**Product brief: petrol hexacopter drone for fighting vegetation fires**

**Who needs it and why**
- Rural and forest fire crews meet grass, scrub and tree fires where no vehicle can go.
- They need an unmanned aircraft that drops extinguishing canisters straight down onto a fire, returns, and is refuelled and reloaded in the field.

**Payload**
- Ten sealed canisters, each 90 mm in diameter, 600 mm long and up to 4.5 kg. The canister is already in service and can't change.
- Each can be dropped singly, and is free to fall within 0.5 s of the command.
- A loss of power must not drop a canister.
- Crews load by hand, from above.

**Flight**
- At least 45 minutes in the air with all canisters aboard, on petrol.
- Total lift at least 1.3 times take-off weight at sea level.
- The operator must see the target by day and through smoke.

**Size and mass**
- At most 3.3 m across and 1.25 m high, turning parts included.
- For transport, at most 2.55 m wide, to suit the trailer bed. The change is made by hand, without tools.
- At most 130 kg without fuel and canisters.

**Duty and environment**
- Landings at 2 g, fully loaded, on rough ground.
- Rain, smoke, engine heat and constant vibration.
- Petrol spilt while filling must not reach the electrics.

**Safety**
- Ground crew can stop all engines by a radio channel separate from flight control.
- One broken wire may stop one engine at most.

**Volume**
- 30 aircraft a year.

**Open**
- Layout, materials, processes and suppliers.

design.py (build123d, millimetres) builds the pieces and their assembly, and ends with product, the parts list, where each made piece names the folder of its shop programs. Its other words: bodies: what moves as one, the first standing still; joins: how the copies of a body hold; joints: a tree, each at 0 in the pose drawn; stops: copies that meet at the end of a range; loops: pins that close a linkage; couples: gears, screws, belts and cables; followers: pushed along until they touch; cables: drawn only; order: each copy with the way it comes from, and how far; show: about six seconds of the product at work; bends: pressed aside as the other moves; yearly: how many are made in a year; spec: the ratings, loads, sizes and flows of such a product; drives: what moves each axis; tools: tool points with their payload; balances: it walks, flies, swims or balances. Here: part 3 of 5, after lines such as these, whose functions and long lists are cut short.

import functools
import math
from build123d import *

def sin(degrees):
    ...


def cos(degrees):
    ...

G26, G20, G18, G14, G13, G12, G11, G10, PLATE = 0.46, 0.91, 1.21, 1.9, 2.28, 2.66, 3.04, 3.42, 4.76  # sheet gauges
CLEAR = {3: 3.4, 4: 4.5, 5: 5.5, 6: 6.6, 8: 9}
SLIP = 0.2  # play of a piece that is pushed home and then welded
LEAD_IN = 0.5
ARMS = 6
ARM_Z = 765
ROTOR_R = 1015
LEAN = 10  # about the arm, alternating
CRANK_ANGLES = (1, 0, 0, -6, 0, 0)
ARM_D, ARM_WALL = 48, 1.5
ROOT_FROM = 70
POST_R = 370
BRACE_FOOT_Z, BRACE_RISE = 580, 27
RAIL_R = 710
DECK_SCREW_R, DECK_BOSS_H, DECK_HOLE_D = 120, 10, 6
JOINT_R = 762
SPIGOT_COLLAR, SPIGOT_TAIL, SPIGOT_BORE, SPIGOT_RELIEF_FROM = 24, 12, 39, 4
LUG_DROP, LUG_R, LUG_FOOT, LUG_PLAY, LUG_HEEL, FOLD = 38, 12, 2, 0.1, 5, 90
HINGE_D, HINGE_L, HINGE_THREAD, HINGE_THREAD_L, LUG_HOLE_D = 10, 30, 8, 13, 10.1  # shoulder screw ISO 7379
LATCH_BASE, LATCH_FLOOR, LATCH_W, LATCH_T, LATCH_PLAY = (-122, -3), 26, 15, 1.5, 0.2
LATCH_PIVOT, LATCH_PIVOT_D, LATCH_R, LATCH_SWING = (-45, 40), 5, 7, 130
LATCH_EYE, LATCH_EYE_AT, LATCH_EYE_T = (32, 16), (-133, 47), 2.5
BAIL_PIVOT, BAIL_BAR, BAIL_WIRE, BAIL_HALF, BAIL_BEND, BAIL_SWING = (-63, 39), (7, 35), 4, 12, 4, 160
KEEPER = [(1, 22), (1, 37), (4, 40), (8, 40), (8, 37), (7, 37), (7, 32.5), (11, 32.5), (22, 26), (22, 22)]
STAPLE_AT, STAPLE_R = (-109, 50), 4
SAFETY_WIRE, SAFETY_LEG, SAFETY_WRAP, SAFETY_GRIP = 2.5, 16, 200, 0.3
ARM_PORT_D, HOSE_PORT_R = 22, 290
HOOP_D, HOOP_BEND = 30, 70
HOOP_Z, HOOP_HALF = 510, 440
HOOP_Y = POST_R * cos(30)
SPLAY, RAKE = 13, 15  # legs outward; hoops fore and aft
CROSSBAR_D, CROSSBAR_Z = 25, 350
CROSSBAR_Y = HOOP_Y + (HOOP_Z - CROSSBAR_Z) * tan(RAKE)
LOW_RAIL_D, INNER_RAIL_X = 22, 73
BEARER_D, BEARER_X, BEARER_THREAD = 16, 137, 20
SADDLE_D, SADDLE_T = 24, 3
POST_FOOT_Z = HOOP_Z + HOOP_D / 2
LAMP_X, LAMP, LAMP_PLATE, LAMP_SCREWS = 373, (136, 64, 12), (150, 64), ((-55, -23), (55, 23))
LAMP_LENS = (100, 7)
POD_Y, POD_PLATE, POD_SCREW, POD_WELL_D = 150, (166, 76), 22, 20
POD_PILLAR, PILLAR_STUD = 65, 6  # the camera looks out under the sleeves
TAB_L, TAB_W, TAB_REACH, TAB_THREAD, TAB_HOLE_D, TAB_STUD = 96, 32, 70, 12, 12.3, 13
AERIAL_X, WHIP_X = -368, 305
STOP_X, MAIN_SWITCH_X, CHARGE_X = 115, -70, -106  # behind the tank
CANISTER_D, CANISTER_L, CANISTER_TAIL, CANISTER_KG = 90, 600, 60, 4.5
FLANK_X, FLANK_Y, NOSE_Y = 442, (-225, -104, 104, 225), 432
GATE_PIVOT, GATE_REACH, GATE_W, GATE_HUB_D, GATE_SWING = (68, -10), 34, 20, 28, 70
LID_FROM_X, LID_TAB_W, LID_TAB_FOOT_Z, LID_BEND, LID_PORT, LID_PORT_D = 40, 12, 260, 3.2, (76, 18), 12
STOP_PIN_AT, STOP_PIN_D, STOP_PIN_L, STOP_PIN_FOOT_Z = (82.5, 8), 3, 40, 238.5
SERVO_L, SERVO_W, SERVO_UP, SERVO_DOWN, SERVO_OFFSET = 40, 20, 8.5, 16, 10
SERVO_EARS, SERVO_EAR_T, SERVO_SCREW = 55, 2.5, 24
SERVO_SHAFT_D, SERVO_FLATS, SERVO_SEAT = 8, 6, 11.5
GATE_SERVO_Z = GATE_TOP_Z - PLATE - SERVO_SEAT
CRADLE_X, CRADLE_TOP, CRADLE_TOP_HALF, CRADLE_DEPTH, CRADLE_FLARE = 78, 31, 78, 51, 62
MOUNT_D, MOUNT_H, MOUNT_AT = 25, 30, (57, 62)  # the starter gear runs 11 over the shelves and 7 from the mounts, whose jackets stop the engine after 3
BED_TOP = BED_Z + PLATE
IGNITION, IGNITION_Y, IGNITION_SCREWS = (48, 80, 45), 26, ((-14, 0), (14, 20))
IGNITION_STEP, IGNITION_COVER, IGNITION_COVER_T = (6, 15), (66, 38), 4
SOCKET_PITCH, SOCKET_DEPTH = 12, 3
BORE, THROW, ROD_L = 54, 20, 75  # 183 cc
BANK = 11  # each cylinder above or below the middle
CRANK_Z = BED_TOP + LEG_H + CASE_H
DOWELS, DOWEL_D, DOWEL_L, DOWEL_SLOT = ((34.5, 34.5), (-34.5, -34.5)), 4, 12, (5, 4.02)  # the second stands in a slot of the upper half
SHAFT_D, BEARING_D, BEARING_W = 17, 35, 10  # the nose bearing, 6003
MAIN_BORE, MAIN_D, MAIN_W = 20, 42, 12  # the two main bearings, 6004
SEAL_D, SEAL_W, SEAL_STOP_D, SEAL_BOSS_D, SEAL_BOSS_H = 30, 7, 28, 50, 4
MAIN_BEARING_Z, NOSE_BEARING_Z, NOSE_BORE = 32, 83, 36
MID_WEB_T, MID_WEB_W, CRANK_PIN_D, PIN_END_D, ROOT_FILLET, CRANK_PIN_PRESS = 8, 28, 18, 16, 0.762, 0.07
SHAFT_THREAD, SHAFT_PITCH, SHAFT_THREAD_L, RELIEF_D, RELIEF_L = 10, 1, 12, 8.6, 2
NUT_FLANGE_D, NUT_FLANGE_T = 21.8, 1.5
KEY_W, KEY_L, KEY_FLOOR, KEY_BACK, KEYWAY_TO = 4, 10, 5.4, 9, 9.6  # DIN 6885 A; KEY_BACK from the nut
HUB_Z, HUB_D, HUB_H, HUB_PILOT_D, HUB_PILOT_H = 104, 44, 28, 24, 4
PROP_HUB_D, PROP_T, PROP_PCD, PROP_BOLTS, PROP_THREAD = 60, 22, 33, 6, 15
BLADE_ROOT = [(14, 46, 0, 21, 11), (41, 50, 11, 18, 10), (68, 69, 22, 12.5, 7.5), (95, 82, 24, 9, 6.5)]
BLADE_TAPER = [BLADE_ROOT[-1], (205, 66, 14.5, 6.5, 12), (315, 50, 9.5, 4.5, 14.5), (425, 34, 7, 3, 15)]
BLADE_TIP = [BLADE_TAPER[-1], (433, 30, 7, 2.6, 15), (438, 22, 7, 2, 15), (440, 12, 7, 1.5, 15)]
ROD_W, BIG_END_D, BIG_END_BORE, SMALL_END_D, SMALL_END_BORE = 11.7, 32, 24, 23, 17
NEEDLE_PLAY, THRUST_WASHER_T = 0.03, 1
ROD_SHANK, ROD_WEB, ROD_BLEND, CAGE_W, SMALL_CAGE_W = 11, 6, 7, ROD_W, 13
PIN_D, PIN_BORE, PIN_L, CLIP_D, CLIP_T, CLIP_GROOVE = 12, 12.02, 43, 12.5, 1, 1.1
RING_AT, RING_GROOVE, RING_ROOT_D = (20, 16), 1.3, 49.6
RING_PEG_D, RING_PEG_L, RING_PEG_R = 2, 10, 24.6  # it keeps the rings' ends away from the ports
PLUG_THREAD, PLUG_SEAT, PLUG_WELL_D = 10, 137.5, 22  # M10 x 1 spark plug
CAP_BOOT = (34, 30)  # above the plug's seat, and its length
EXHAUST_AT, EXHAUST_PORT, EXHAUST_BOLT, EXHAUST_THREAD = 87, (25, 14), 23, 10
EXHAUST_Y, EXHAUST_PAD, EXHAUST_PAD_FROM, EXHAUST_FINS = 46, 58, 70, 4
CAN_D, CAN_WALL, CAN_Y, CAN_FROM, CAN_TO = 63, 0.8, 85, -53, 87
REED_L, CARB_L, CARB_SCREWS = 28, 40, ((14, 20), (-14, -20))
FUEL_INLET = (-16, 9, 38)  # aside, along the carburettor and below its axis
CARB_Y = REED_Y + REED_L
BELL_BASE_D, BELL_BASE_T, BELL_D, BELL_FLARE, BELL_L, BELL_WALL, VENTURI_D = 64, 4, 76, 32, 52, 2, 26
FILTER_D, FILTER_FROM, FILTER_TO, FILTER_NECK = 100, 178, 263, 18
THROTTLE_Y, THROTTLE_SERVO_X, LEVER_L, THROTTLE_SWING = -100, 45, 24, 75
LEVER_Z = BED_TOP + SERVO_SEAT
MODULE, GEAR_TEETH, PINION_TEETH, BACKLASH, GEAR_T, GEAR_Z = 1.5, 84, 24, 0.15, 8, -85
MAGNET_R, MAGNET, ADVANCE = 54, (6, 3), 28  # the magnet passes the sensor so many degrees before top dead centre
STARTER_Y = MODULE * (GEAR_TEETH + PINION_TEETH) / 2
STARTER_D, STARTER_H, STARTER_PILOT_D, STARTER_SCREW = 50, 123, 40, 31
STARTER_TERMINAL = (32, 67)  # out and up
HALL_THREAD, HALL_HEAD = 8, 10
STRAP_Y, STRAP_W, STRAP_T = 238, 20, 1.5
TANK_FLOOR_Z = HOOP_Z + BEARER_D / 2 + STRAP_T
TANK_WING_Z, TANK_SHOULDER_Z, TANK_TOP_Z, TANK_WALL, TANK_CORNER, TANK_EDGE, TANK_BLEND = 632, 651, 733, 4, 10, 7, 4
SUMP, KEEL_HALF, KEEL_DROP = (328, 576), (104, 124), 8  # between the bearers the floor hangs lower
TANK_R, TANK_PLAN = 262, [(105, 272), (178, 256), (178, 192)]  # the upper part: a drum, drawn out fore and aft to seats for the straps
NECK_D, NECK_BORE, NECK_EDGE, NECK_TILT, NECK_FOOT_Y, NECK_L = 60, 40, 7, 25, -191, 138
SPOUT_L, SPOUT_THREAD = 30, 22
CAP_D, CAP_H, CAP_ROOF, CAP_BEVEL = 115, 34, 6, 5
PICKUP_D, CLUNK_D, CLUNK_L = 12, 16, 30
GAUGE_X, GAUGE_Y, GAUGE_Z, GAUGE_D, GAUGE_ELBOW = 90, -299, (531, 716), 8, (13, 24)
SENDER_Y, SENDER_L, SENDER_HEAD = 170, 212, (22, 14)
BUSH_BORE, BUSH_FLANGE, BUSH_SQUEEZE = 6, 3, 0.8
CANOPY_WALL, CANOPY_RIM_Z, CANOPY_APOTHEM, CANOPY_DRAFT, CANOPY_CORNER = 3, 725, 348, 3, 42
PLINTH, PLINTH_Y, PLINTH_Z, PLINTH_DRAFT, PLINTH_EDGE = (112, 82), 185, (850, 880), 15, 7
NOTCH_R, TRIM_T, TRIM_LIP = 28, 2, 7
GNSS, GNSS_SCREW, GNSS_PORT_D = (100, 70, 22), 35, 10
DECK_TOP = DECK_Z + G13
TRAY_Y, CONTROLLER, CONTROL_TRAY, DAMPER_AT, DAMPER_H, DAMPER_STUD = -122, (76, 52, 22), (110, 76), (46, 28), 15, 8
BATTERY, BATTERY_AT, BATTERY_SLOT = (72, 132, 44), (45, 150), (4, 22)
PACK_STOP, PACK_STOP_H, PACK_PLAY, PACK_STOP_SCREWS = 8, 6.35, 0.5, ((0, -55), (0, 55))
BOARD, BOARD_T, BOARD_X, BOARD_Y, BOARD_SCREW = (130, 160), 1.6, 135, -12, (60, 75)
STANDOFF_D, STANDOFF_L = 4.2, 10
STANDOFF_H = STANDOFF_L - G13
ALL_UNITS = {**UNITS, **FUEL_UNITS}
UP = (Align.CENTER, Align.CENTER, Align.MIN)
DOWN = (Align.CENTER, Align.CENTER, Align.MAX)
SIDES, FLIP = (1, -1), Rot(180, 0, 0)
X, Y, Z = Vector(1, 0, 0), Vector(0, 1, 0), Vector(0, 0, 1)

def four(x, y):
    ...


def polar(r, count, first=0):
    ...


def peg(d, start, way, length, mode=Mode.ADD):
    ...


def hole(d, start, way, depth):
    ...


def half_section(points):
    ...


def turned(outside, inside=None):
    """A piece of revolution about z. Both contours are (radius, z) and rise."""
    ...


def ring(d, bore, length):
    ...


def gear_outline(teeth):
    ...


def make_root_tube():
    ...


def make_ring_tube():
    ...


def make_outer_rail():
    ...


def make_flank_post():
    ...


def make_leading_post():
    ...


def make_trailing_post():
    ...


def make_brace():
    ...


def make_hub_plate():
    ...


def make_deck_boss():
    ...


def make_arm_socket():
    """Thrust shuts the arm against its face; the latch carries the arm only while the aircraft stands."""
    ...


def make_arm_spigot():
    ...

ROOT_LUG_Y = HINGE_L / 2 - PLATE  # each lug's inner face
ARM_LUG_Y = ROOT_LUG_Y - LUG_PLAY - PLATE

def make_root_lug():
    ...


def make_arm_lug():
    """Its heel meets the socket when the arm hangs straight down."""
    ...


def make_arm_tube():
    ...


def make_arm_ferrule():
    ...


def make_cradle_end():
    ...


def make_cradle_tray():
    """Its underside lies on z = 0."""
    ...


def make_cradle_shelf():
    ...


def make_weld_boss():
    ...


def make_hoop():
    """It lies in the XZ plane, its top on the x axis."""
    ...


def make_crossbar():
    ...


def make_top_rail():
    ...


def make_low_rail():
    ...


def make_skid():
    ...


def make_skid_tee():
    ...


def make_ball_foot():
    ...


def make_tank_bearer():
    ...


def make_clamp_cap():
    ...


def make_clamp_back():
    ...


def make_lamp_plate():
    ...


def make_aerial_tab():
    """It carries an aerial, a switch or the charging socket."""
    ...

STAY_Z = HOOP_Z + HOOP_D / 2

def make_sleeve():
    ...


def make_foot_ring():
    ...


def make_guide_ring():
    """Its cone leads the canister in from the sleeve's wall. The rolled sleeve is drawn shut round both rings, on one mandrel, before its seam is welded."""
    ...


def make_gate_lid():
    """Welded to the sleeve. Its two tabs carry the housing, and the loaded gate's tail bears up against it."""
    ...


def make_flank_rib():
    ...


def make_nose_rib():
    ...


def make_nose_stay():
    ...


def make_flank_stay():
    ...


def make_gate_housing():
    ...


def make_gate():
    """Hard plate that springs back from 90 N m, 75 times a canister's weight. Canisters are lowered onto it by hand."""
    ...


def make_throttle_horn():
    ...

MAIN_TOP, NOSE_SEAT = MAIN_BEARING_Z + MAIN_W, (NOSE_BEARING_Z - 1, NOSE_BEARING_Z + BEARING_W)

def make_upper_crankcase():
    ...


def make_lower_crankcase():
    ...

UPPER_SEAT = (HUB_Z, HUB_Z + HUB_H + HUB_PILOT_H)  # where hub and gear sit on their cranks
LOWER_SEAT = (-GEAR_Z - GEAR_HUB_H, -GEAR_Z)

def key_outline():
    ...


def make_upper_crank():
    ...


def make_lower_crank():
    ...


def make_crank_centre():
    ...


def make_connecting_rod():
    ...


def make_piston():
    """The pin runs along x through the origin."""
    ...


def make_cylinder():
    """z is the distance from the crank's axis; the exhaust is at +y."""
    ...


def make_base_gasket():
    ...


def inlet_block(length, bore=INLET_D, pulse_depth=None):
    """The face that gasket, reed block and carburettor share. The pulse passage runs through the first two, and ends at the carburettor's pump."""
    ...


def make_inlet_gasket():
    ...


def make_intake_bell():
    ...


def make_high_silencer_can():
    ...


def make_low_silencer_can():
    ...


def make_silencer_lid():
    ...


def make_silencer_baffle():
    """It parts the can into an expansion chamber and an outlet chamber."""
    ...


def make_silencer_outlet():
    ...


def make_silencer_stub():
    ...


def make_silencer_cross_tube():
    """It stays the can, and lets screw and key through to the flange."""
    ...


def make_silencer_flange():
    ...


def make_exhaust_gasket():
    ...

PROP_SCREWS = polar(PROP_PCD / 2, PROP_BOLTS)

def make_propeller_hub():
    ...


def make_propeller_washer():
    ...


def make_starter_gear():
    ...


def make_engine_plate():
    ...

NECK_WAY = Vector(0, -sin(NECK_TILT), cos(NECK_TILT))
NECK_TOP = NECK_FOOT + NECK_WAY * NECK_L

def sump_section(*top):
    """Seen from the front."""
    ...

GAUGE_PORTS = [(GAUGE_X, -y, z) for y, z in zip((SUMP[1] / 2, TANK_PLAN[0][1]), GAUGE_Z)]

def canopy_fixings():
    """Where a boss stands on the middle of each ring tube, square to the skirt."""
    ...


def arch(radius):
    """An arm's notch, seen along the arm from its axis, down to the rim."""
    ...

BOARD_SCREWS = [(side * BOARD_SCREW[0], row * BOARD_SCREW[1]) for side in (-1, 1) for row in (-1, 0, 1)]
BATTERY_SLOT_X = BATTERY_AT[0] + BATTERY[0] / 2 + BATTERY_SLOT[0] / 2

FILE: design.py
def make_battery_cradle():
    """The strap draws both packs against its spine, and its four arms stop them fore and aft."""
    width, room = 2 * BATTERY_AT[0] + BATTERY[0], BATTERY[1] + PACK_PLAY
    with BuildPart() as cradle:
        with BuildSketch():
            Rectangle(2 * BATTERY_AT[0] - BATTERY[0], room)
            with GridLocations(0, room + PACK_STOP, 1, 2):
                RectangleRounded(width, PACK_STOP, 2)
            with Locations((0, DECK_SCREW_R - BATTERY_AT[1])):  # round a deck screw's head
                Circle(DECK_HOLE_D - LEAD_IN, mode=Mode.SUBTRACT)
            with Locations(*PACK_STOP_SCREWS):
                Circle(4 / 2, mode=Mode.SUBTRACT)
        extrude(amount=PACK_STOP_H)
    return cradle.part


def make_controller_tray():
    with BuildPart() as tray:
        with BuildSketch():
            RectangleRounded(*CONTROL_TRAY, 8)
            with Locations(*four(*DAMPER_AT)):
                Circle(CLEAR[4] / 2, mode=Mode.SUBTRACT)
        extrude(amount=G13)
    return tray.part


def make_distribution_board():
    with BuildPart() as board:
        with BuildSketch():
            Rectangle(*BOARD)
            with Locations(*BOARD_SCREWS):
                Circle(3.2 / 2, mode=Mode.SUBTRACT)
        extrude(amount=BOARD_T)
    return board.part


# ================================================================ bought parts
CAP_HEADS = {3: (5.5, 3, 2.5), 4: (7, 4, 3), 5: (8.5, 5, 4), 6: (10, 6, 5), 8: (13, 8, 6)}  # diameter, height, key
BUTTON_HEADS = {3: (5.7, 1.65, 2), 4: (7.6, 2.2, 2.5), 5: (9.5, 2.75, 3), 6: (10.5, 3.3, 4), 8: (14, 4.4, 5)}


def socket_screw(m, length, head, height, key):
    with BuildPart() as screw:
        add(turned([(0.4 * m, -length), (m / 2, 0.1 * m - length), (m / 2, 0), *head]))
        with BuildSketch(Plane.XY.offset(height)):
            RegularPolygon(key / 2, 6, major_radius=False)
        extrude(amount=-0.55 * height, mode=Mode.SUBTRACT)
    return screw.part


def make_cap_screw(m, length):
    d, height, key = CAP_HEADS[m]
    return socket_screw(m, length, [(d / 2, 0), (d / 2, 0.9 * height), (0.45 * d, height)], height, key)


def make_button_screw(m, length):
    d, height, key = BUTTON_HEADS[m]
    return socket_screw(m, length, [(d / 2, 0), (d / 2, 0.15 * height), (0.45 * d, 0.4 * height), (0.6 * key, height)], height, key)


def make_horn_screw():
    return socket_screw(3, 6, [(4.5, 0), (4.5, 0.8), (2.75, 0.8), (2.75, 3)], 3, 2)


SILENCER_SCREW_L = 13.8  # under its washer


def make_silencer_screw():
    return socket_screw(5, SILENCER_SCREW_L, [(4.5, 0), (4.5, 2.2), (4.25, 2.2), (4.25, 6.7), (3.8, 7.2)], 7.2, 4)


def make_shoulder_screw(m):
    """The shoulder is 6 long and 1 thicker than the thread, which is as long as the shoulder is thick."""
    d, (head, height, key) = m + 1, CAP_HEADS[m + 1]
    return socket_screw(m, d, [(d / 2, 0), (d / 2, 6), (head / 2, 6), (head / 2, 6 + 0.75 * height)], 6 + 0.75 * height, key / 2)


NUTS = {4: (7, 3.2, 5), 8: (13, 6.8, 9.2), 10: (15, 10, 10), 12: (18, 6, 6)}  # across flats, height of the hexagon, height over the insert


def make_nut(m):
    flats, hexagon, height = NUTS[m]
    with BuildPart() as nut:
        with BuildSketch():
            RegularPolygon(flats / 2, 6, major_radius=False)
        extrude(amount=hexagon)
        Cylinder(0.44 * flats, height, align=UP)
        hole(m, (0, 0, 0), Z, height)
    return nut.part


def make_shaft_nut():
    with BuildPart() as nut:
        add(make_nut(SHAFT_THREAD))
        add(turned([(NUT_FLANGE_D / 2, 0), (NUT_FLANGE_D / 2, NUT_FLANGE_T), (7, 3.5)], [(6, 0), (6, 3.5)]))
    return nut.part


def make_ring_peg():
    """Its three grooves are left out"""
    return turned([(RING_PEG_D / 2 - 0.2, -RING_PEG_L), (RING_PEG_D / 2, 0.6 - RING_PEG_L), (RING_PEG_D / 2, 0)])


def make_dowel():
    return turned([(1.6, 0), (DOWEL_D / 2, 0.4), (DOWEL_D / 2, DOWEL_L - 0.4), (1.6, DOWEL_L)])


def make_gate_stop():
    """Its grooves are left out"""
    r = STOP_PIN_D / 2
    return turned([(r - 0.3, 0), (r, 0.6), (r, STOP_PIN_L - 0.6), (r - 0.3, STOP_PIN_L)])


def make_shaft_key():
    with BuildPart() as key:
        extrude(key_outline(), amount=KEY_W)
    return key.part


def make_thrust_washer():
    """Its bore is chamfered to clear the crank pin's root."""
    r = CRANK_PIN_D / 2 + 0.05
    return turned([(MID_WEB_W / 2, 0), (MID_WEB_W / 2, THRUST_WASHER_T)], [(r + ROOT_FILLET, 0), (r, ROOT_FILLET), (r, THRUST_WASHER_T)])


def make_magnet():
    return turned([(MAGNET[0] / 2, 0), (MAGNET[0] / 2, MAGNET[1])])


def make_shaft_seal():
    """The rubber case is 0.3 over its bore, and the lip 0.5 under the shaft."""
    r = SEAL_D / 2 + 0.15
    return turned([(14.5, 0), (r, 0.7), (r, SEAL_W - 0.7), (14.5, SEAL_W), (13.2, SEAL_W), (13.2, 2), (10.6, 2), (10.6, 6.5)], [(10, 0), (SHAFT_D / 2 - 0.25, 5), (10, 6.5)])


def make_piston_ring():
    with BuildPart() as piston_ring:
        add(ring(BORE - 0.04, RING_ROOT_D + 0.4, RING_GROOVE - 0.1))
        Box(0.3, BORE, 4, align=(Align.CENTER, Align.MAX, Align.CENTER), mode=Mode.SUBTRACT)
        hole(RING_PEG_D + 0.2, (0, -RING_PEG_R, 0), Z, RING_GROOVE)
    return piston_ring.part


def make_pin_clip():
    with BuildPart() as clip:
        with BuildSketch():
            Circle(CLIP_D / 2)
            with Locations((0, -0.3)):
                Circle(CLIP_D / 2 - 1.4, mode=Mode.SUBTRACT)
            Rectangle(3.6, CLIP_D, align=(Align.CENTER, Align.MAX), mode=Mode.SUBTRACT)
        extrude(amount=CLIP_T)
    return clip.part


def make_spark_plug():
    with BuildPart() as plug:
        add(turned([(PLUG_THREAD / 2, -8.6), (PLUG_THREAD / 2, 0), (7, 0), (7, 8), (4.5, 9), (4.5, 29)]))
        with BuildSketch(Plane.XY.offset(1)):
            RegularPolygon(7.05, 6, major_radius=False)
        extrude(amount=6)
    return plug.part


def make_plug_cap():
    with BuildPart() as cap:
        peg(15, (0, 0, 12), Z, 29)
        peg(12, (0, 0, CAP_BOOT[0]), X, CAP_BOOT[1])
        hole(8.7, (0, 0, 12), Z, 17)
    return cap.part


def make_reed_block():
    with BuildPart() as block:
        add(inlet_block(REED_L))
        with BuildSketch(Plane.YZ):  # the cage's two petals point into the crankcase
            Polygon((0, 3), (15, REED_L - 3), (14, REED_L - 3), (0, 5), (-14, REED_L - 3), (-15, REED_L - 3), align=None)
        extrude(amount=6, both=True)
    return block.part


THROTTLE_AT = -THROTTLE_Y - CARB_Y
LEVER_Y = LEVER_Z - CRANK_Z


def make_carburettor():
    """Air comes down z; y is the engine's up."""
    with BuildPart() as carburettor:
        add(inlet_block(CARB_L, VENTURI_D, CARB_L / 2))
        for side in (-1, 1):  # pump and metering diaphragm covers
            peg(30, (side * 23, 0, CARB_L / 2), X * side, 4)
            for y, z in polar(11, 4, 45):
                peg(5, (side * 27, y, CARB_L / 2 + z), X * side, 1.5)
        peg(5, (-18, -25, 28), (0, -cos(35), sin(35)), 24)  # the idle screw
        peg(12, (0, -28, THROTTLE_AT), -Y, -LEVER_Y - PLATE - 28.5)
        peg(5, (FUEL_INLET[0], -FUEL_INLET[2], FUEL_INLET[1]), Y, 11)
        hole(6.1, (0, 20, THROTTLE_AT), -Y, 90)
    return carburettor.part


def make_throttle():
    """Shaft, butterfly and lever, at idle."""
    lever_way = Vector(-sin(THROTTLE_SWING / 2), 0, cos(THROTTLE_SWING / 2))
    with BuildPart() as throttle:
        peg(6, (0, 19.5, THROTTLE_AT), -Y, 19.5 - LEVER_Y)
        peg(VENTURI_D - 0.6, (0, 0, THROTTLE_AT - 0.5), (sin(8), 0, cos(8)), 1)
        with BuildSketch(Plane((0, LEVER_Y, THROTTLE_AT), lever_way, Y)):
            with Locations((LEVER_L / 2, 0)):
                SlotCenterToCenter(LEVER_L, 10)
            with Locations((LEVER_L, 0)):
                Circle(1.5, mode=Mode.SUBTRACT)
        extrude(amount=PLATE)
    return throttle.part


def make_throttle_link():
    """A rod with a ball eye at each end, the balls drawn as plain eyes"""
    with BuildPart() as link:
        peg(3, (0, 0, 3), X, THROTTLE_SERVO_X)
        for x in (0, THROTTLE_SERVO_X):
            peg(9, (x, 0, 0.2), Z, 5.6)
            hole(4.06, (x, 0, 0), Z, 6)
    return link.part


def make_air_filter():
    neck = FILTER_FROM - FILTER_NECK
    with BuildPart() as drum:
        add(turned([(BELL_D / 2 + 3, neck), (BELL_D / 2 + 3, FILTER_FROM - 4), (FILTER_D / 2 - 4, FILTER_FROM - 4), (FILTER_D / 2 - 4, FILTER_FROM), (FILTER_D / 2, FILTER_FROM), (FILTER_D / 2, FILTER_TO)]))
        fillet(drum.edges().group_by(Axis.Z)[-1], 3)
        hole(BELL_D - 0.6, (0, 0, neck), Z, FILTER_TO - 6 - neck)
    return drum.part


def make_filter_clip():
    with BuildPart() as clip:
        add(ring(BELL_D + 7.6, BELL_D + 6, 9))
        peg(9, (-10, -BELL_D / 2 - 7.8, 4.5), X, 20)
    return clip.part


def make_starter():
    with BuildPart() as starter:
        with BuildSketch():
            SlotCenterToCenter(2 * STARTER_SCREW, 14)
            with GridLocations(2 * STARTER_SCREW, 0, 2, 1):
                Circle(CLEAR[4] / 2, mode=Mode.SUBTRACT)
        extrude(amount=5)
        add(turned([(STARTER_PILOT_D / 2, -PLATE), (STARTER_PILOT_D / 2, 0), (STARTER_D / 2, 0), (STARTER_D / 2, 62), (STARTER_D / 2 + 1, 62), (STARTER_D / 2 + 1, 72), (STARTER_D / 2 - 1, 72), (STARTER_D / 2 - 1, STARTER_H - 2), (STARTER_D / 2 - 3, STARTER_H)]))
        peg(7, (0, 0, STARTER_TERMINAL[1]), Y, STARTER_TERMINAL[0] + 5)
        hole(10.1, (0, 0, -PLATE), Z, 20)
    return starter.part


PINION_DROP = BED_TOP - CRANK_Z - GEAR_Z


def make_starter_pinion():
    """Drawn thrown in. Once the engine fires it withdraws into the gap over the gear and stands still"""
    with BuildPart() as pinion:
        extrude(Pos(0, 0, -PINION_DROP) * gear_outline(PINION_TEETH), amount=GEAR_T + 1)
        peg(10, (0, 0, -PINION_DROP), Z, PINION_DROP + 15)
    return pinion.part


HALL_REACH = PINION_DROP - GEAR_T - 1.5


def make_hall_sensor():
    with BuildPart() as sensor:
        with BuildSketch():
            RegularPolygon(6, 6, major_radius=False)
        extrude(amount=HALL_HEAD)
        peg(HALL_THREAD, (0, 0, 0), -Z, HALL_REACH)
    return sensor.part


def make_ignition():
    with BuildPart() as box:
        with Locations((0, IGNITION_Y, 0)):
            Box(IGNITION[0] - 2 * IGNITION_COVER_T, *IGNITION[1:], align=DOWN)
            fillet(box.edges().filter_by(Axis.Z), 2)
            Box(IGNITION[0], *IGNITION_COVER, align=DOWN)  # a cover stands proud of each side
        with Locations((0, IGNITION_Y - IGNITION[1] / 2, -IGNITION[2])):
            Box(IGNITION[0], *IGNITION_STEP, align=(Align.CENTER, Align.MIN, Align.MIN), mode=Mode.SUBTRACT)
        hole(5, (0, IGNITION_Y - IGNITION[1] / 2, -IGNITION[2] / 2), Y, SOCKET_DEPTH)  # the breather
        for x, y in IGNITION_SCREWS:
            hole(CLEAR[4], (x, y, 0), -Z, IGNITION[2])
        for x, side in ((-SOCKET_PITCH, 1), (0, 1), (SOCKET_PITCH, 1), (-SOCKET_PITCH, -1), (SOCKET_PITCH, -1)):  # plug leads and harness; sensor and servo
            hole(8, (x, IGNITION_Y + side * IGNITION[1] / 2, -IGNITION[2] / 2), Y * -side, SOCKET_DEPTH)
    return box.part


def make_engine_mount():
    with BuildPart() as mount:
        Cylinder(MOUNT_D / 2, MOUNT_H, align=UP)
        hole(6, (0, 0, 0), Z, 8.5)
        hole(6, (0, 0, MOUNT_H), -Z, 8.5)
    return mount.part

def aerofoil(radius, chord, pitch, thick, height, hand):
    """One section of a blade that points along +y; hand 1 turns anticlockwise seen from above."""
    stations = [(1, 0.03), (0.75, 0.28), (0.5, 0.46), (0.28, 0.5), (0.1, 0.36), (0.02, 0.17)]
    camber = 0.03 * chord * bool(pitch)
    points = []
    for along, side in [*[(s, 1) for s in stations], ((0, 0), 0), *[(s, -1) for s in stations[::-1]]]:
        u, v = (0.45 - along[0]) * chord, side * along[1] * thick + 4 * camber * along[0] * (1 - along[0])
        points.append((-hand * (u * cos(pitch) - v * sin(pitch)), radius, height + u * sin(pitch) + v * cos(pitch)))
    return Face(Wire([Edge.make_spline([Vector(p) for p in points], parameters=list(range(len(points)))), Edge.make_line(points[-1], points[0])]))


def propeller(hand):
    with BuildPart() as blade:
        for rows in (BLADE_ROOT, BLADE_TAPER, BLADE_TIP):
            loft([aerofoil(*row, hand) for row in rows], ruled=rows is BLADE_TIP)
    with BuildPart() as prop:
        Cylinder(PROP_HUB_D / 2, PROP_T, align=UP)
        with PolarLocations(0, 2):
            add(blade.part)
        hole(HUB_PILOT_D, (0, 0, 0), Z, PROP_T)
        for x, y in PROP_SCREWS:
            hole(CLEAR[5], (x, y, 0), Z, PROP_T)
    return prop.part


def make_left_propeller():
    return propeller(1)


def make_right_propeller():
    return propeller(-1)


def make_servo_case():
    with BuildPart() as case:
        with BuildSketch(Plane.XY.offset(-SERVO_DOWN)):
            with Locations((SERVO_OFFSET, 0)):
                RectangleRounded(SERVO_L, SERVO_W, 3)
        extrude(amount=SERVO_DOWN + SERVO_UP)
        with BuildSketch():
            with Locations((SERVO_OFFSET, 0)):
                RectangleRounded(SERVO_EARS, SERVO_W, 3)
                with GridLocations(2 * SERVO_SCREW, 0, 2, 1):
                    Circle(CLEAR[3] / 2, mode=Mode.SUBTRACT)
        extrude(amount=SERVO_EAR_T)
        peg(13, (0, 0, SERVO_UP), Z, 1.5)
        hole(SERVO_SHAFT_D + 0.1, (0, 0, 0), Z, SERVO_SEAT)
    return case.part


def make_servo_output():
    top = SERVO_SEAT + PLATE - 0.1
    with BuildPart() as output:
        peg(SERVO_SHAFT_D, (0, 0, 0.05), Z, top - 0.05)
        with Locations(*[(0, side * SERVO_FLATS, SERVO_SEAT) for side in (-1, 1)]):
            Box(2 * SERVO_SHAFT_D, SERVO_FLATS, PLATE, align=UP, mode=Mode.SUBTRACT)
        hole(3, (0, 0, top), -Z, 8)
    return output.part


def across(d, at, length, mode=Mode.ADD):
    """A pin or hole through the latch."""
    peg(d, (at[0], -length / 2, at[1]), Y, length, mode)


def on_open_lever(x, z):
    """Where a point of the shut lever, measured from its pivot, comes to when the lever is thrown."""
    return (LATCH_PIVOT[0] + x * cos(LATCH_SWING) + z * sin(LATCH_SWING), LATCH_PIVOT[1] - x * sin(LATCH_SWING) + z * cos(LATCH_SWING))


def make_latch_base():
    """A saddle with the lever's post and stop, and a staple for the safety clip."""
    x, z = LATCH_PIVOT
    with BuildPart() as base:
        with Locations((sum(LATCH_BASE) / 2, 0, LATCH_FLOOR)):
            Box(LATCH_BASE[1] - LATCH_BASE[0], LATCH_W, 4, align=DOWN)
        with BuildSketch(Plane.XZ):
            Polygon((x - 9, LATCH_FLOOR), (x + 22, LATCH_FLOOR), on_open_lever(-13, LATCH_R), on_open_lever(-5, LATCH_R), (x + 3, z + 5), (x - 4, z + 5), align=None)
        extrude(amount=LATCH_W / 2 - LATCH_T - LATCH_PLAY, both=True)
        with BuildSketch(Plane.XZ):
            with Locations(STAPLE_AT):
                Circle(STAPLE_R)
                Rectangle(2 * STAPLE_R, STAPLE_AT[1] - LATCH_FLOOR, align=(Align.CENTER, Align.MAX))
                Circle(SAFETY_WIRE / 2 + LATCH_PLAY / 2, mode=Mode.SUBTRACT)
        extrude(amount=LATCH_T, both=True)
        across(LATCH_PIVOT_D, LATCH_PIVOT, LATCH_W + 2)
        hole(ARM_D, (0, 0, 0), -X, JOINT_R)
    return base.part


def make_latch_lever():
    """A channel that ends in a finger eye. Shut, the bail's pull passes 2 under its pivot."""
    (x, z), top, tail = LATCH_PIVOT, LATCH_PIVOT[1] + LATCH_R, LATCH_EYE_AT[0] + LATCH_EYE[0] / 2 - 2
    with BuildPart() as lever:
        with BuildSketch(Plane.XZ):
            with Locations(LATCH_PIVOT):
                Circle(LATCH_R)
            Polygon((x, top), (tail, top), (tail, top - 3), (x - 44, z - 2), (x - 34, LATCH_FLOOR), (x - 26, LATCH_FLOOR), (x - 18, z - LATCH_R), (x, z - LATCH_R), align=None)
        extrude(amount=LATCH_W / 2, both=True)
        with BuildSketch(Plane.XZ):
            Polygon((0, top), (x - 9, top), (x - 9, top - LATCH_T), (tail, top - LATCH_T), (tail, 0), (0, 0), align=None)
        extrude(amount=LATCH_W / 2 - LATCH_T, both=True, mode=Mode.SUBTRACT)
        with BuildSketch(Plane.XZ):
            with Locations(LATCH_EYE_AT):
                SlotOverall(*LATCH_EYE)
                SlotOverall(*[size - 2 * LATCH_EYE_T for size in LATCH_EYE], mode=Mode.SUBTRACT)
        extrude(amount=LATCH_W / 4, both=True)
        with Locations((STAPLE_AT[0], 0, top)):
            Box(2 * STAPLE_R + 3, 2 * LATCH_T + 1, 4 * LATCH_T, mode=Mode.SUBTRACT)
        for d, at in ((LATCH_PIVOT_D, LATCH_PIVOT), (BAIL_WIRE, BAIL_PIVOT)):
            across(d + LATCH_PLAY / 2, at, LATCH_W, Mode.SUBTRACT)
    return lever.part


def make_latch_bail():
    corners = [(x, side * BAIL_HALF, z) for (x, z), side in ((BAIL_PIVOT, -1), (BAIL_PIVOT, 1), (BAIL_BAR, 1), (BAIL_BAR, -1))]
    with BuildPart() as bail:
        with BuildLine():
            path = FilletPolyline(*corners, radius=BAIL_BEND, close=True)
        with BuildSketch(Plane(path @ 0, z_dir=path % 0)):
            Circle(BAIL_WIRE / 2)
        sweep(path=path)
    return bail.part


def make_latch_keeper():
    with BuildPart() as keeper:
        with BuildSketch(Plane.XZ):
            Polygon(*KEEPER[::-1], align=None)
        extrude(amount=LATCH_W / 2, both=True)
        across(BAIL_WIRE + LATCH_PLAY / 2, BAIL_BAR, LATCH_W, Mode.SUBTRACT)
        hole(ARM_D, (0, 0, 0), X, SPIGOT_COLLAR)
    return keeper.part


def make_hinge_pin():
    return socket_screw(HINGE_THREAD, HINGE_THREAD_L, [(HINGE_D / 2, 0), (HINGE_D / 2, HINGE_L), (8, HINGE_L), (8, HINGE_L + 7)], HINGE_L + 7, 5)


def make_safety_clip():
    """Its straight leg goes through the staple, over the lever; its bow springs under the root tube."""
    top = STAPLE_AT[1]
    r = (top + (ARM_D + SAFETY_WIRE) / 2 - SAFETY_GRIP) / 2
    with BuildPart() as clip:
        with BuildSketch(Plane.XZ):
            with Locations((0, top)):
                Circle(SAFETY_WIRE / 2)
        revolve(axis=Axis((0, 0, top - r), -X), revolution_arc=SAFETY_WRAP)
        peg(SAFETY_WIRE, (0, 0, top), -Y, SAFETY_LEG)
    return clip.part


def make_arm_grommet():
    r = ARM_PORT_D / 2
    return turned([(r + 2, -6), (r + 2, -4.5), (r, -4.5), (r, 0), (r + 2, 0), (r + 2, 1.5)], [(r - 1.5, -6), (r - 1.5, 1.5)])


def make_saddle_washer():
    with BuildPart() as washer:
        peg(SADDLE_D, (0, 0, HOOP_D / 2 + SADDLE_T), -Z, SADDLE_T + 5)
        hole(HOOP_D, (-SADDLE_D, 0, 0), X, 2 * SADDLE_D)
        hole(CLEAR[8], (0, 0, 0), Z, HOOP_D)
    return washer.part


def make_canister():
    with BuildPart() as canister:
        Cylinder(CANISTER_D / 2, CANISTER_L, align=UP)
        fillet(canister.edges().group_by(Axis.Z)[0], 2)
        hole(CANISTER_D - 5, (0, 0, CANISTER_L), -Z, CANISTER_TAIL)  # the open tail steadies its fall
    return canister.part


def make_filler_spout():
    return turned([(NECK_BORE / 2, -TANK_WALL), (NECK_BORE / 2, 0), (NECK_D / 2 - NECK_EDGE, 0), (NECK_D / 2, SPOUT_L - SPOUT_THREAD - 2), (NECK_D / 2, SPOUT_L)],
                  [(NECK_BORE / 2 - 2, -TANK_WALL), (NECK_BORE / 2 - 2, 2), (NECK_D / 2 - 4, SPOUT_L - SPOUT_THREAD), (NECK_D / 2 - 4, SPOUT_L)])


def make_filler_cap():
    with BuildPart() as cap:
        with BuildSketch(Plane.XY.offset(CAP_ROOF)):
            Circle(CAP_D / 2)
            with PolarLocations(CAP_D / 2 + 5, 12):
                Circle(8, mode=Mode.SUBTRACT)
        extrude(amount=-CAP_H)
        revolve(half_section([(CAP_D / 2 - CAP_BEVEL, CAP_ROOF), (CAP_D / 2 + CAP_BEVEL, CAP_ROOF), (CAP_D / 2 + CAP_BEVEL, CAP_ROOF - 2 * CAP_BEVEL)]), Axis.Z, mode=Mode.SUBTRACT)
        hole(NECK_D, (0, 0, 0), -Z, CAP_H)
        hole(8, (0, 0, CAP_ROOF), -Z, CAP_ROOF)  # the vent valve
    return cap.part


def make_level_tube():
    """A stem at each end is pushed into a bush of the tank."""
    with BuildPart() as tube:
        peg(GAUGE_D, (GAUGE_X, GAUGE_Y, GAUGE_Z[0]), Z, GAUGE_Z[1] - GAUGE_Z[0])
        for (x, y, z), side in zip(GAUGE_PORTS, SIDES):
            peg(GAUGE_ELBOW[0], (x, GAUGE_Y, z - side * GAUGE_D), Z * side, GAUGE_ELBOW[1])
            peg(GAUGE_D + 2, (x, GAUGE_Y, z), Y, y - GAUGE_Y - BUSH_FLANGE)
            peg(BUSH_BORE + BUSH_SQUEEZE, (x, GAUGE_Y, z), Y, y - GAUGE_Y + 12)
        hole(BUSH_BORE - 1, (GAUGE_X, GAUGE_Y, GAUGE_Z[0] - 3), Z, GAUGE_Z[1] - GAUGE_Z[0] + 6)
        for x, y, z in GAUGE_PORTS:
            hole(BUSH_BORE - 2, (x, GAUGE_Y, z), Y, y - GAUGE_Y + 12)
    return tube.part


def make_level_sender():
    r = (BUSH_BORE + BUSH_SQUEEZE) / 2
    return turned([(r - 1, -SENDER_L), (r, 3 - SENDER_L), (r, 0), (SENDER_HEAD[0] / 2, 0), (SENDER_HEAD[0] / 2, SENDER_HEAD[1])])


def make_grommet(d, panel):
    r = d / 2
    return turned([(r - 0.5, -2), (r + 0.5, 0), (r, 0), (r, panel), (r + 2, panel), (r + 2, panel + 1), (r + 1, panel + 2)], [(r - 2, -2), (r - 2, panel + 2)])


def make_tank_bush(bore):
    r = (PICKUP_D + BUSH_SQUEEZE) / 2
    return turned([(r - 1, -10), (r, -8), (r, 0), (9, 0), (9, BUSH_FLANGE)], [(bore / 2, -10), (bore / 2, BUSH_FLANGE)])


def make_pickup_filter():
    return turned([(CLUNK_D / 2 - 2, 0), (CLUNK_D / 2, 2), (CLUNK_D / 2, CLUNK_L - 10), (3, CLUNK_L - 8), (3, CLUNK_L)])


def make_tank_strap():
    """Round the tank, with a turn round each bearer; the turns are drawn as closed eyes and the buckle is left out"""
    with BuildPart() as strap:
        with BuildSketch(Plane.XZ.offset(-STRAP_Y)):
            girth = sump_section(*[(TANK_PLAN[-1][0], z) for z in (TANK_WING_Z, TANK_TOP_Z)])
            offset(girth, amount=STRAP_T)
            add(girth, mode=Mode.SUBTRACT)
        extrude(amount=STRAP_W / 2, both=True)
        for side in (-1, 1):
            peg(BEARER_D + 2 * STRAP_T - SLIP, (side * BEARER_X, STRAP_Y - STRAP_W / 2, HOOP_Z), Y, STRAP_W)
            hole(BEARER_D - SLIP, (side * BEARER_X, STRAP_Y - STRAP_W / 2, HOOP_Z), Y, STRAP_W)
    return strap.part


def make_edge_trim():
    """It lines an arm's notch; z points out along the arm from the canopy's outer face."""
    with BuildPart() as trim:
        extrude(arch(NOTCH_R), amount=-CANOPY_WALL)
        extrude(arch(NOTCH_R + TRIM_LIP), amount=TRIM_T)
        extrude(arch(NOTCH_R - TRIM_T), amount=2 * CANOPY_WALL, both=True, mode=Mode.SUBTRACT)
    return trim.part


def box_unit(size, screws):
    """A unit that stands on z = 0, with M4 threads in its underside."""
    with BuildPart() as unit:
        Box(*size, align=UP)
        fillet(unit.edges().filter_by(Axis.Z), 4)
        chamfer(unit.edges().group_by(Axis.Z)[-1], 1.5)
        for x, y in screws:
            hole(4, (x, y, 0), Z, 8)
    return unit.part


def make_satellite_aerial():
    with BuildPart() as aerial:
        add(box_unit(GNSS, [(side * GNSS_SCREW, 0) for side in SIDES]))
        chamfer(aerial.faces().sort_by(Axis.Z)[0].outer_wire().edges(), 2.5)
    return aerial.part


def make_deck_unit(name):
    _, size, apart = ALL_UNITS[name]
    return box_unit(size, [(-apart / 2, 0), (apart / 2, 0)])


def make_work_light():
    with BuildPart() as light:
        add(box_unit(LAMP, [(x, -y) for x, y in LAMP_SCREWS]))
        with Locations((0, 0, LAMP[2])):
            Box(112, 56, 12, align=UP)
        with Locations((0, LAMP[1] / 2, LAMP[2] / 2)):  # the front lens lies back in its bezel
            Box(LAMP_LENS[0], 3, LAMP_LENS[1], mode=Mode.SUBTRACT)
        for side in (-1, 1):
            peg(8, (side * 56, 18, LAMP[2] + 5), X * side, 8)
    return light.part


def make_battery_strap():
    half = BATTERY_SLOT_X - BATTERY_SLOT[0] / 2
    with BuildPart() as strap:
        with BuildSketch(Plane.XZ):
            with Locations((0, (BATTERY[2] - G13) / 2)):
                RectangleRounded(2 * half + 3, BATTERY[2] + G13 + 3, 1.4)
                Rectangle(2 * half, BATTERY[2] + G13, mode=Mode.SUBTRACT)
        extrude(amount=BATTERY_SLOT[1] / 2 - 1, both=True)
    return strap.part


def make_damper(stud):
    """On four soft ones the controller, and under four firmer ones the pod, rings at about 20 Hz, a quarter of the firing frequency."""
    with BuildPart() as damper:
        add(turned([(6, 0), (6, 1.5), (3.5, 4), (3.5, 6), (6, 8), (6, DAMPER_H)]))
        peg(4, (0, 0, 0), -Z, stud)
        hole(4, (0, 0, DAMPER_H), -Z, 7)
    return damper.part


def make_standoff():
    return ring(STANDOFF_D, 3, STANDOFF_L)


def make_video_aerial():
    return turned([(TAB_THREAD / 2, -TAB_STUD), (TAB_THREAD / 2, 0), (11, 0), (11, 186), (8, 190)])


def make_command_aerial():
    return turned([(TAB_THREAD / 2, -TAB_STUD), (TAB_THREAD / 2, 0), (8, 0), (8, 14), (5.5, 18), (5.5, 110), (3, 135)])


def make_stop_aerial():
    return turned([(TAB_THREAD / 2, -TAB_STUD), (TAB_THREAD / 2, 0), (8, 0), (8, 14), (5.5, 18), (5.5, 140), (3, 165)])


def make_stop_switch():
    return turned([(TAB_THREAD / 2, -TAB_STUD), (TAB_THREAD / 2, 0), (9, 0), (9, 14), (15, 14), (15, 20), (10, 24)])


def make_main_switch():
    with BuildPart() as switch:
        add(turned([(TAB_THREAD / 2, -TAB_STUD), (TAB_THREAD / 2, 0), (8, 0), (8, 2), (6.5, 3.5)]))
        with Locations((0, 0, 3.5)):
            Box(5, 1.6, 8, align=DOWN, mode=Mode.SUBTRACT)  # the keyway
    return switch.part


def make_charging_socket():
    with BuildPart() as socket:
        add(turned([(TAB_THREAD / 2, -TAB_STUD), (TAB_THREAD / 2, 0), (7.5, 0), (7.5, 2), (6, 2), (6, 8)]))
        hole(9.4, (0, 0, 8), -Z, 8)
        for x, y in polar(2.6, 4, 45):
            peg(1, (x, y, 0), Z, 6)
    return socket.part


def make_socket_cap():
    return turned([(7.5, 2), (7.5, 10), (6.5, 11)], [(TAB_THREAD / 2, 2), (TAB_THREAD / 2, 9), (0, 9), (0, 11)])


POD_BASE_H, POD_DROP = 30, 98


def make_pod_pillar():
    with BuildPart() as pillar:
        with BuildSketch():
            RegularPolygon(4, 6, major_radius=False)
        extrude(amount=POD_PILLAR)
        peg(4, (0, 0, 0), -Z, PILLAR_STUD)
        hole(4, (0, 0, POD_PILLAR), -Z, 10)
    return pillar.part


def make_pod_base():
    with BuildPart() as base:
        with BuildSketch():
            RectangleRounded(60, 60, 8)
        extrude(amount=-12)
        peg(48, (0, 0, 0), -Z, POD_BASE_H)
        hole(12.1, (0, 0, -POD_BASE_H), Z, 10)
        for x, y in four(POD_SCREW, POD_SCREW):
            hole(4, (x, y, 0), -Z, 8)
    return base.part


def make_pod_pan_arm():
    top = -POD_BASE_H - 0.3
    with BuildPart() as arm:
        with BuildSketch(Plane.YZ):
            Polygon((0, top), (0, top - 12), (36, top - 12), (50, top - 30), (50, -POD_DROP), (62, -POD_DROP), (62, top - 24), (42, top), align=None)
        extrude(amount=13, both=True)
        peg(44, (0, 0, top), -Z, 12)
        peg(12, (0, 0, top), Z, 10.25)
        peg(34, (0, 48, -POD_DROP), Y, 14)
        hole(12.1, (0, 48, -POD_DROP), Y, 10)
    return arm.part


def make_pod_fork():
    with BuildPart() as fork:
        with BuildSketch(Plane.XY.offset(-POD_DROP)):
            Polygon((34, 0), (42, 0), (42, 34), (28, 47.7), (-28, 47.7), (-42, 34), (-42, 0), (-34, 0), (-34, 32), (-26, 41), (26, 41), (34, 32), align=None)
        extrude(amount=10, both=True)
        peg(12, (0, 47, -POD_DROP), Y, 10.95)
        for side in (-1, 1):
            peg(30, (side * 34, 0, -POD_DROP), X * side, 9)
            hole(12.1, (side * 34, 0, -POD_DROP), X * side, 6)
    return fork.part


def make_pod_camera():
    with BuildPart() as camera:
        peg(72, (-33.7, 0, -POD_DROP), X, 67.4)
        fillet(camera.edges().filter_by(GeomType.CIRCLE), 14)
        peg(12, (-39.95, 0, -POD_DROP), X, 79.9)
        for x, d in ((-9, 24), (14, 15)):  # 10x zoom camera and 640 thermal imager
            hole(d, (x, -30, -POD_DROP), -Y, 10)
    return camera.part


# ================================================================ where the copies stand
def frame(origin, z, x=None):
    return Location(Plane(origin=origin, z_dir=z) if x is None else Plane(origin=origin, x_dir=x, z_dir=z))


def between(start, end, x=None):
    return frame(start, Vector(end) - Vector(start), x)


def point(place, *at):
    return tuple((place * Pos(*at)).position)


def heading(place, way):
    return tuple((place * Pos(way)).position - place.position)


SPOKES = [Pos(0, 0, ARM_Z) * Rot(0, 0, 360 / ARMS * k) for k in range(ARMS)]  # x runs out along each arm
JOINTS = [spoke * frame((JOINT_R, 0, 0), X, Z) for spoke in SPOKES]
CRADLES = [spoke * Pos(ROTOR_R, 0, 0) * Rot(0, 0, 180 * (k % 2)) * Rot(LEAN, 0, 0) for k, spoke in enumerate(SPOKES)]
HANDS = [(-1) ** k for k in range(ARMS)]
FOLDS = [spoke * Pos(JOINT_R, 0, 0) for spoke in SPOKES]
SAFETY_CLIPS = [fold * Pos(STAPLE_AT[0], 0, 0) * Rot(0, 0, 90 - 90 * hand) for fold, hand in zip(FOLDS, HANDS)]
PORT_SIDES = (-1, -1, 1, 1, -1, 1)  # of each root tube, where its fuel hose enters
HOSE_PORTS = [spoke * frame((HOSE_PORT_R, side * ARM_D / 2, 0), Y * side) for spoke, side in zip(SPOKES, PORT_SIDES)]
ENGINES = [cradle * Pos(0, 0, CRANK_Z) for cradle in CRADLES]
CRANKS = [engine * Rot(0, 0, angle) for engine, angle in zip(ENGINES, CRANK_ANGLES)]
BANKS = [engine * Rot(0, 0, 90 - 90 * side) * frame((0, 0, side * BANK), X, -Z) for engine in ENGINES for side in SIDES]  # z runs out along each cylinder
BANK_ANGLES = [angle for angle in CRANK_ANGLES for side in SIDES]
BIG_ENDS = [Vector(0, THROW * sin(angle), THROW * cos(angle)) for angle in BANK_ANGLES]
SMALL_ENDS = [Vector(0, 0, big.Z + math.sqrt(ROD_L ** 2 - big.Y ** 2)) for big in BIG_ENDS]
RODS = [bank * frame(big, X, small - big) for bank, big, small in zip(BANKS, BIG_ENDS, SMALL_ENDS)]
PISTONS = [bank * Pos(small) for bank, small in zip(BANKS, SMALL_ENDS)]
SILENCERS = [engine * Rot(0, 0, 90 - 90 * side) * Pos(EXHAUST_AT, CAN_Y, 0) for engine in ENGINES for side in SIDES]
EXHAUST_FACE = EXHAUST_Y + G26
CROSS_TUBES = [bank * frame((side * EXHAUST_BOLT, EXHAUST_FACE + PLATE, EXHAUST_AT), Y) for bank in BANKS for side in SIDES]
INLETS = [engine * frame((0, 0, 0), -Y, X) for engine in ENGINES]  # z runs out along the intake
MAIN_BEARINGS = [engine * Pos(0, 0, z) for engine in ENGINES for z in (MAIN_BEARING_Z, -MAIN_TOP)]
CRANK_HALVES = [(crank * turn, seat) for crank in CRANKS for turn, seat in ((Location(), UPPER_SEAT), (Rot(0, 180, 0), LOWER_SEAT))]
GEARS = [crank * Pos(0, 0, GEAR_Z) * Rot(0, 0, 180) for crank in CRANKS]
HORN_TURN = Rot(0, 0, -90 - THROTTLE_SWING / 2)
THROTTLE_SERVOS = [cradle * Pos(THROTTLE_SERVO_X, THROTTLE_Y, BED_TOP) for cradle in CRADLES]
LINKS = [cradle * Pos(-LEVER_L * sin(THROTTLE_SWING / 2), THROTTLE_Y - LEVER_L * cos(THROTTLE_SWING / 2), LEVER_Z) * FLIP for cradle in CRADLES]
STARTERS = [cradle * Pos(0, STARTER_Y, BED_TOP) for cradle in CRADLES]
PINIONS = [place * Rot(0, 0, 180 / PINION_TEETH - angle * GEAR_TEETH / PINION_TEETH) for place, angle in zip(STARTERS, CRANK_ANGLES)]
IGNITIONS = [cradle * Pos(0, 0, -CRADLE_DEPTH) for cradle in CRADLES]
PROP_Z = HUB_Z + HUB_H

ENDS = [Rot(0, 0, 180), Rot(0, 0, 0)]  # front and rear; y runs outward
HOOPS = [end * Pos(0, HOOP_Y, HOOP_Z) * Rot(RAKE, 0, 0) for end in ENDS]
CLAMPS = [*[frame((side * POST_R, 0, HOOP_Z), X * side, Y * side) for side in SIDES],
          *[end * frame((side * POST_R / 2, HOOP_Y, HOOP_Z), Y, -X) for end in ENDS for side in SIDES]]  # z points outward
BEARER_ENDS = [end * frame((side * BEARER_X, HOOP_Y, HOOP_Z), Y, X) for end in ENDS for side in SIDES]
LAMPS = [Pos(side * LAMP_X, -CROSSBAR_Y, CROSSBAR_Z - CROSSBAR_D / 2 - G14) for side in SIDES]
POD_MOUNT = Pos(0, POD_Y, CROSSBAR_Z - LOW_RAIL_D / 2 - G14)
POD = POD_MOUNT * Pos(0, 0, -POD_PILLAR - DAMPER_H)
TABS = [Pos(AERIAL_X, HOOP_Y, HOOP_Z - HOOP_D / 2 - PLATE), Pos(WHIP_X, CROSSBAR_Y, CROSSBAR_Z - CROSSBAR_D / 2 - PLATE), Pos(-AERIAL_X, HOOP_Y, HOOP_Z - HOOP_D / 2 - PLATE), *[Pos(x, HOOP_Y, STAY_Z) for x in (STOP_X, MAIN_SWITCH_X, CHARGE_X)]]
ON_TABS = [*[tab * Pos(0, TAB_REACH, 0) * FLIP for tab in TABS[:3]], *[tab * Pos(0, TAB_REACH, PLATE) for tab in TABS[3:]]]  # the aerials hang, the rest stand
NOSES = [Rot(0, 0, -90 * side) * Pos(NOSE_Y, 0, 0) for side in SIDES]
FLANKS = [Pos(side * FLANK_X, y, 0) * Rot(0, 0, 90 + 90 * side) for side in SIDES for y in FLANK_Y]
STATIONS = NOSES + FLANKS
FLANK_STAYS = [Pos(side * FLANK_X, end * (FLANK_Y[2] + FLANK_Y[3]) / 2, STAY_Z) * Rot(0, 0, 90 + 90 * side) for side in SIDES for end in (-1, 1)]
GATE_SERVOS = [station * Pos(*GATE_PIVOT, GATE_SERVO_Z) * Rot(0, 0, 90) for station in STATIONS]
SERVOS = THROTTLE_SERVOS + GATE_SERVOS
SPOUT = frame(NECK_TOP, NECK_WAY, X)
CLUNK = frame((0, -2 * CLUNK_L, TANK_FLOOR_Z - KEEL_DROP + TANK_WALL + CLUNK_D / 2), Y)
CONTROL = Pos(0, TRAY_Y, DECK_TOP + DAMPER_H)
BOARD_AT = Pos(BOARD_X, BOARD_Y, DECK_TOP + STANDOFF_H)
GNSS_AT = Pos(0, PLINTH_Y, PLINTH_Z[1])


def node(k, r, z=0):
    return point(SPOKES[k % ARMS], r, 0, z)


def chord(k, r):
    """From arm k to the next; x points toward the middle of the aircraft."""
    return between(node(k, r), node(k + 1, r), heading(SPOKES[k], Vector(-cos(30), -sin(30), 0)))


if __name__ == "__main__":
    root_tube, ring_tube, outer_rail, brace, hub_plate, weld_boss = make_root_tube(), make_ring_tube(), make_outer_rail(), make_brace(), make_hub_plate(), make_weld_boss()
    flank_post, leading_post, trailing_post = make_flank_post(), make_leading_post(), make_trailing_post()
    arm_socket, arm_spigot, root_lug, arm_lug, arm_tube, arm_ferrule = make_arm_socket(), make_arm_spigot(), make_root_lug(), make_arm_lug(), make_arm_tube(), make_arm_ferrule()
    cradle_end, cradle_tray, cradle_shelf = make_cradle_end(), make_cradle_tray(), make_cradle_shelf()
    hoop, crossbar, top_rail, low_rail, skid, skid_tee, ball_foot = make_hoop(), make_crossbar(), make_top_rail(), make_low_rail(), make_skid(), make_skid_tee(), make_ball_foot()
    tank_bearer, clamp_cap, clamp_back, lamp_plate, aerial_tab = make_tank_bearer(), make_clamp_cap(), make_clamp_back(), make_lamp_plate(), make_aerial_tab()
    sleeve, foot_ring, gate_lid, flank_rib, nose_rib, gate_housing, gate = make_sleeve(), make_foot_ring(), make_gate_lid(), make_flank_rib(), make_nose_rib(), make_gate_housing(), make_gate()
    guide_ring, nose_stay, flank_stay, deck_boss = make_guide_ring(), make_nose_stay(), make_flank_stay(), make_deck_boss()
    upper_case, lower_case, engine_plate = make_upper_crankcase(), make_lower_crankcase(), make_engine_plate()
    main_outer, main_inner, shaft_key, thrust_washer, silencer_screw = ring(MAIN_D, 27.4, MAIN_W), ring(27, MAIN_BORE, MAIN_W), make_shaft_key(), make_thrust_washer(), make_silencer_screw()
    upper_crank, lower_crank, crank_centre, rod, piston, cylinder = make_upper_crank(), make_lower_crank(), make_crank_centre(), make_connecting_rod(), make_piston(), make_cylinder()
    base_gasket, inlet_gasket, intake_bell, throttle_horn = make_base_gasket(), make_inlet_gasket(), make_intake_bell(), make_throttle_horn()
    high_can, low_can, can_lid, outlet = make_high_silencer_can(), make_low_silencer_can(), make_silencer_lid(), make_silencer_outlet()
    stub, cross_tube, silencer_flange = make_silencer_stub(), make_silencer_cross_tube(), make_silencer_flange()
    prop_hub, prop_washer, starter_gear, left_prop, right_prop = make_propeller_hub(), make_propeller_washer(), make_starter_gear(), make_left_propeller(), make_right_propeller()
    outer_race, inner_race, shaft_seal, dowel, magnet = ring(BEARING_D, 23.2, BEARING_W), ring(22.8, SHAFT_D, BEARING_W), make_shaft_seal(), make_dowel(), make_magnet()
    big_cage, small_cage, piston_pin = ring(BIG_END_BORE + NEEDLE_PLAY, CRANK_PIN_D + NEEDLE_PLAY, CAGE_W), ring(SMALL_END_BORE + NEEDLE_PLAY, PIN_D + NEEDLE_PLAY, SMALL_CAGE_W), ring(PIN_D, 8, PIN_L)
    piston_ring, pin_clip, spark_plug, plug_cap, shaft_nut = make_piston_ring(), make_pin_clip(), make_spark_plug(), make_plug_cap(), make_shaft_nut()
    reed_block, carburettor, throttle, throttle_link, air_filter, filter_clip = make_reed_block(), make_carburettor(), make_throttle(), make_throttle_link(), make_air_filter(), make_filter_clip()
    starter, pinion, hall_sensor, ignition, engine_mount = make_starter(), make_starter_pinion(), make_hall_sensor(), make_ignition(), make_engine_mount()
    servo_case, servo_output, hinge_pin, arm_grommet, saddle_washer = make_servo_case(), make_servo_output(), make_hinge_pin(), make_arm_grommet(), make_saddle_washer()
    grommet, tank_bush, exhaust_gasket, ring_peg, horn_screw = make_grommet(LID_PORT_D, G11), make_tank_bush(BUSH_BORE), make_exhaust_gasket(), make_ring_peg(), make_horn_screw()
    canister, tank_strap, edge_trim, work_light, damper, standoff = make_canister(), make_tank_strap(), make_edge_trim(), make_work_light(), make_damper(DAMPER_STUD), make_standoff()
    latch_base, latch_lever, latch_bail, latch_keeper = make_latch_base(), make_latch_lever(), make_latch_bail(), make_latch_keeper()
    pod_pillar, pod_damper, safety_clip, stop_pin, baffle = make_pod_pillar(), make_damper(PILLAR_STUD), make_safety_clip(), make_gate_stop(), make_silencer_baffle()
    cap_screw, button_screw, shoulder_screw, nut = map(functools.cache, (make_cap_screw, make_button_screw, make_shoulder_screw, make_nut))
    battery, post_place = box_unit(BATTERY, []), Pos(POST_R, 0, POST_FOOT_Z - ARM_Z)

    assembly = Compound(children=[
        *[Pos(0, 0, z) * hub_plate for z in (ARM_Z - ARM_D / 2 - G12, ARM_Z + ARM_D / 2)],  # Hub plate
        *[spoke * frame((ROOT_FROM, 0, 0), X, Z * -side) * root_tube for spoke, side in zip(SPOKES, PORT_SIDES)],  # Root tube
        *[chord(k, POST_R) * ring_tube for k in range(ARMS)],  # Ring tube

        *[chord(k, RAIL_R) * outer_rail for k in (1, 4)],  # Outer rail
        *[SPOKES[k] * post_place * flank_post for k in (0, 3)],  # Flank post
        *[SPOKES[k] * post_place * leading_post for k in (1, 4)],  # Leading post
        *[SPOKES[k] * post_place * trailing_post for k in (2, 5)],  # Trailing post
        *[spoke * frame((POST_R, 0, BRACE_FOOT_Z - ARM_Z), (cos(BRACE_RISE), 0, sin(BRACE_RISE)), (-sin(BRACE_RISE), 0, cos(BRACE_RISE))) * brace for spoke in SPOKES],  # Brace
        *[place * weld_boss for place in [*map(Location, canopy_fixings()), *[tray * Pos(x, y, G14) for tray in IGNITIONS for x, y in IGNITION_SCREWS]]],  # Weld boss
        *[place * arm_socket for place in JOINTS],  # Arm socket
        *[place * arm_spigot for place in JOINTS],  # Arm spigot
        *[fold * frame((0, y, -LUG_DROP), Y, -X) * root_lug for fold in FOLDS for y in (ROOT_LUG_Y, -ROOT_LUG_Y - PLATE)],  # Root lug
        *[fold * frame((0, y, -LUG_DROP), -Y, X) * arm_lug for fold in FOLDS for y in (ARM_LUG_Y + PLATE, -ARM_LUG_Y)],  # Arm lug
        *[fold * frame((0, HINGE_L / 2, -LUG_DROP), -Y) * hinge_pin for fold in FOLDS],  # Hinge pin
        *[fold * frame((0, HINGE_L / 2, -LUG_DROP), Y, X) * nut(HINGE_THREAD) for fold in FOLDS],  # Hinge nut
        *[fold * latch_base for fold in FOLDS],  # Latch base
        *[fold * latch_lever for fold in FOLDS],  # Latch lever
        *[fold * latch_bail for fold in FOLDS],  # Latch bail
        *[fold * latch_keeper for fold in FOLDS],  # Latch keeper
        *[place * safety_clip for place in SAFETY_CLIPS],  # Safety clip
        *[place * Pos(0, 0, SPIGOT_COLLAR) * Rot(0, 0, LEAN * (-1) ** k) * arm_tube for k, place in enumerate(JOINTS)],  # Arm tube
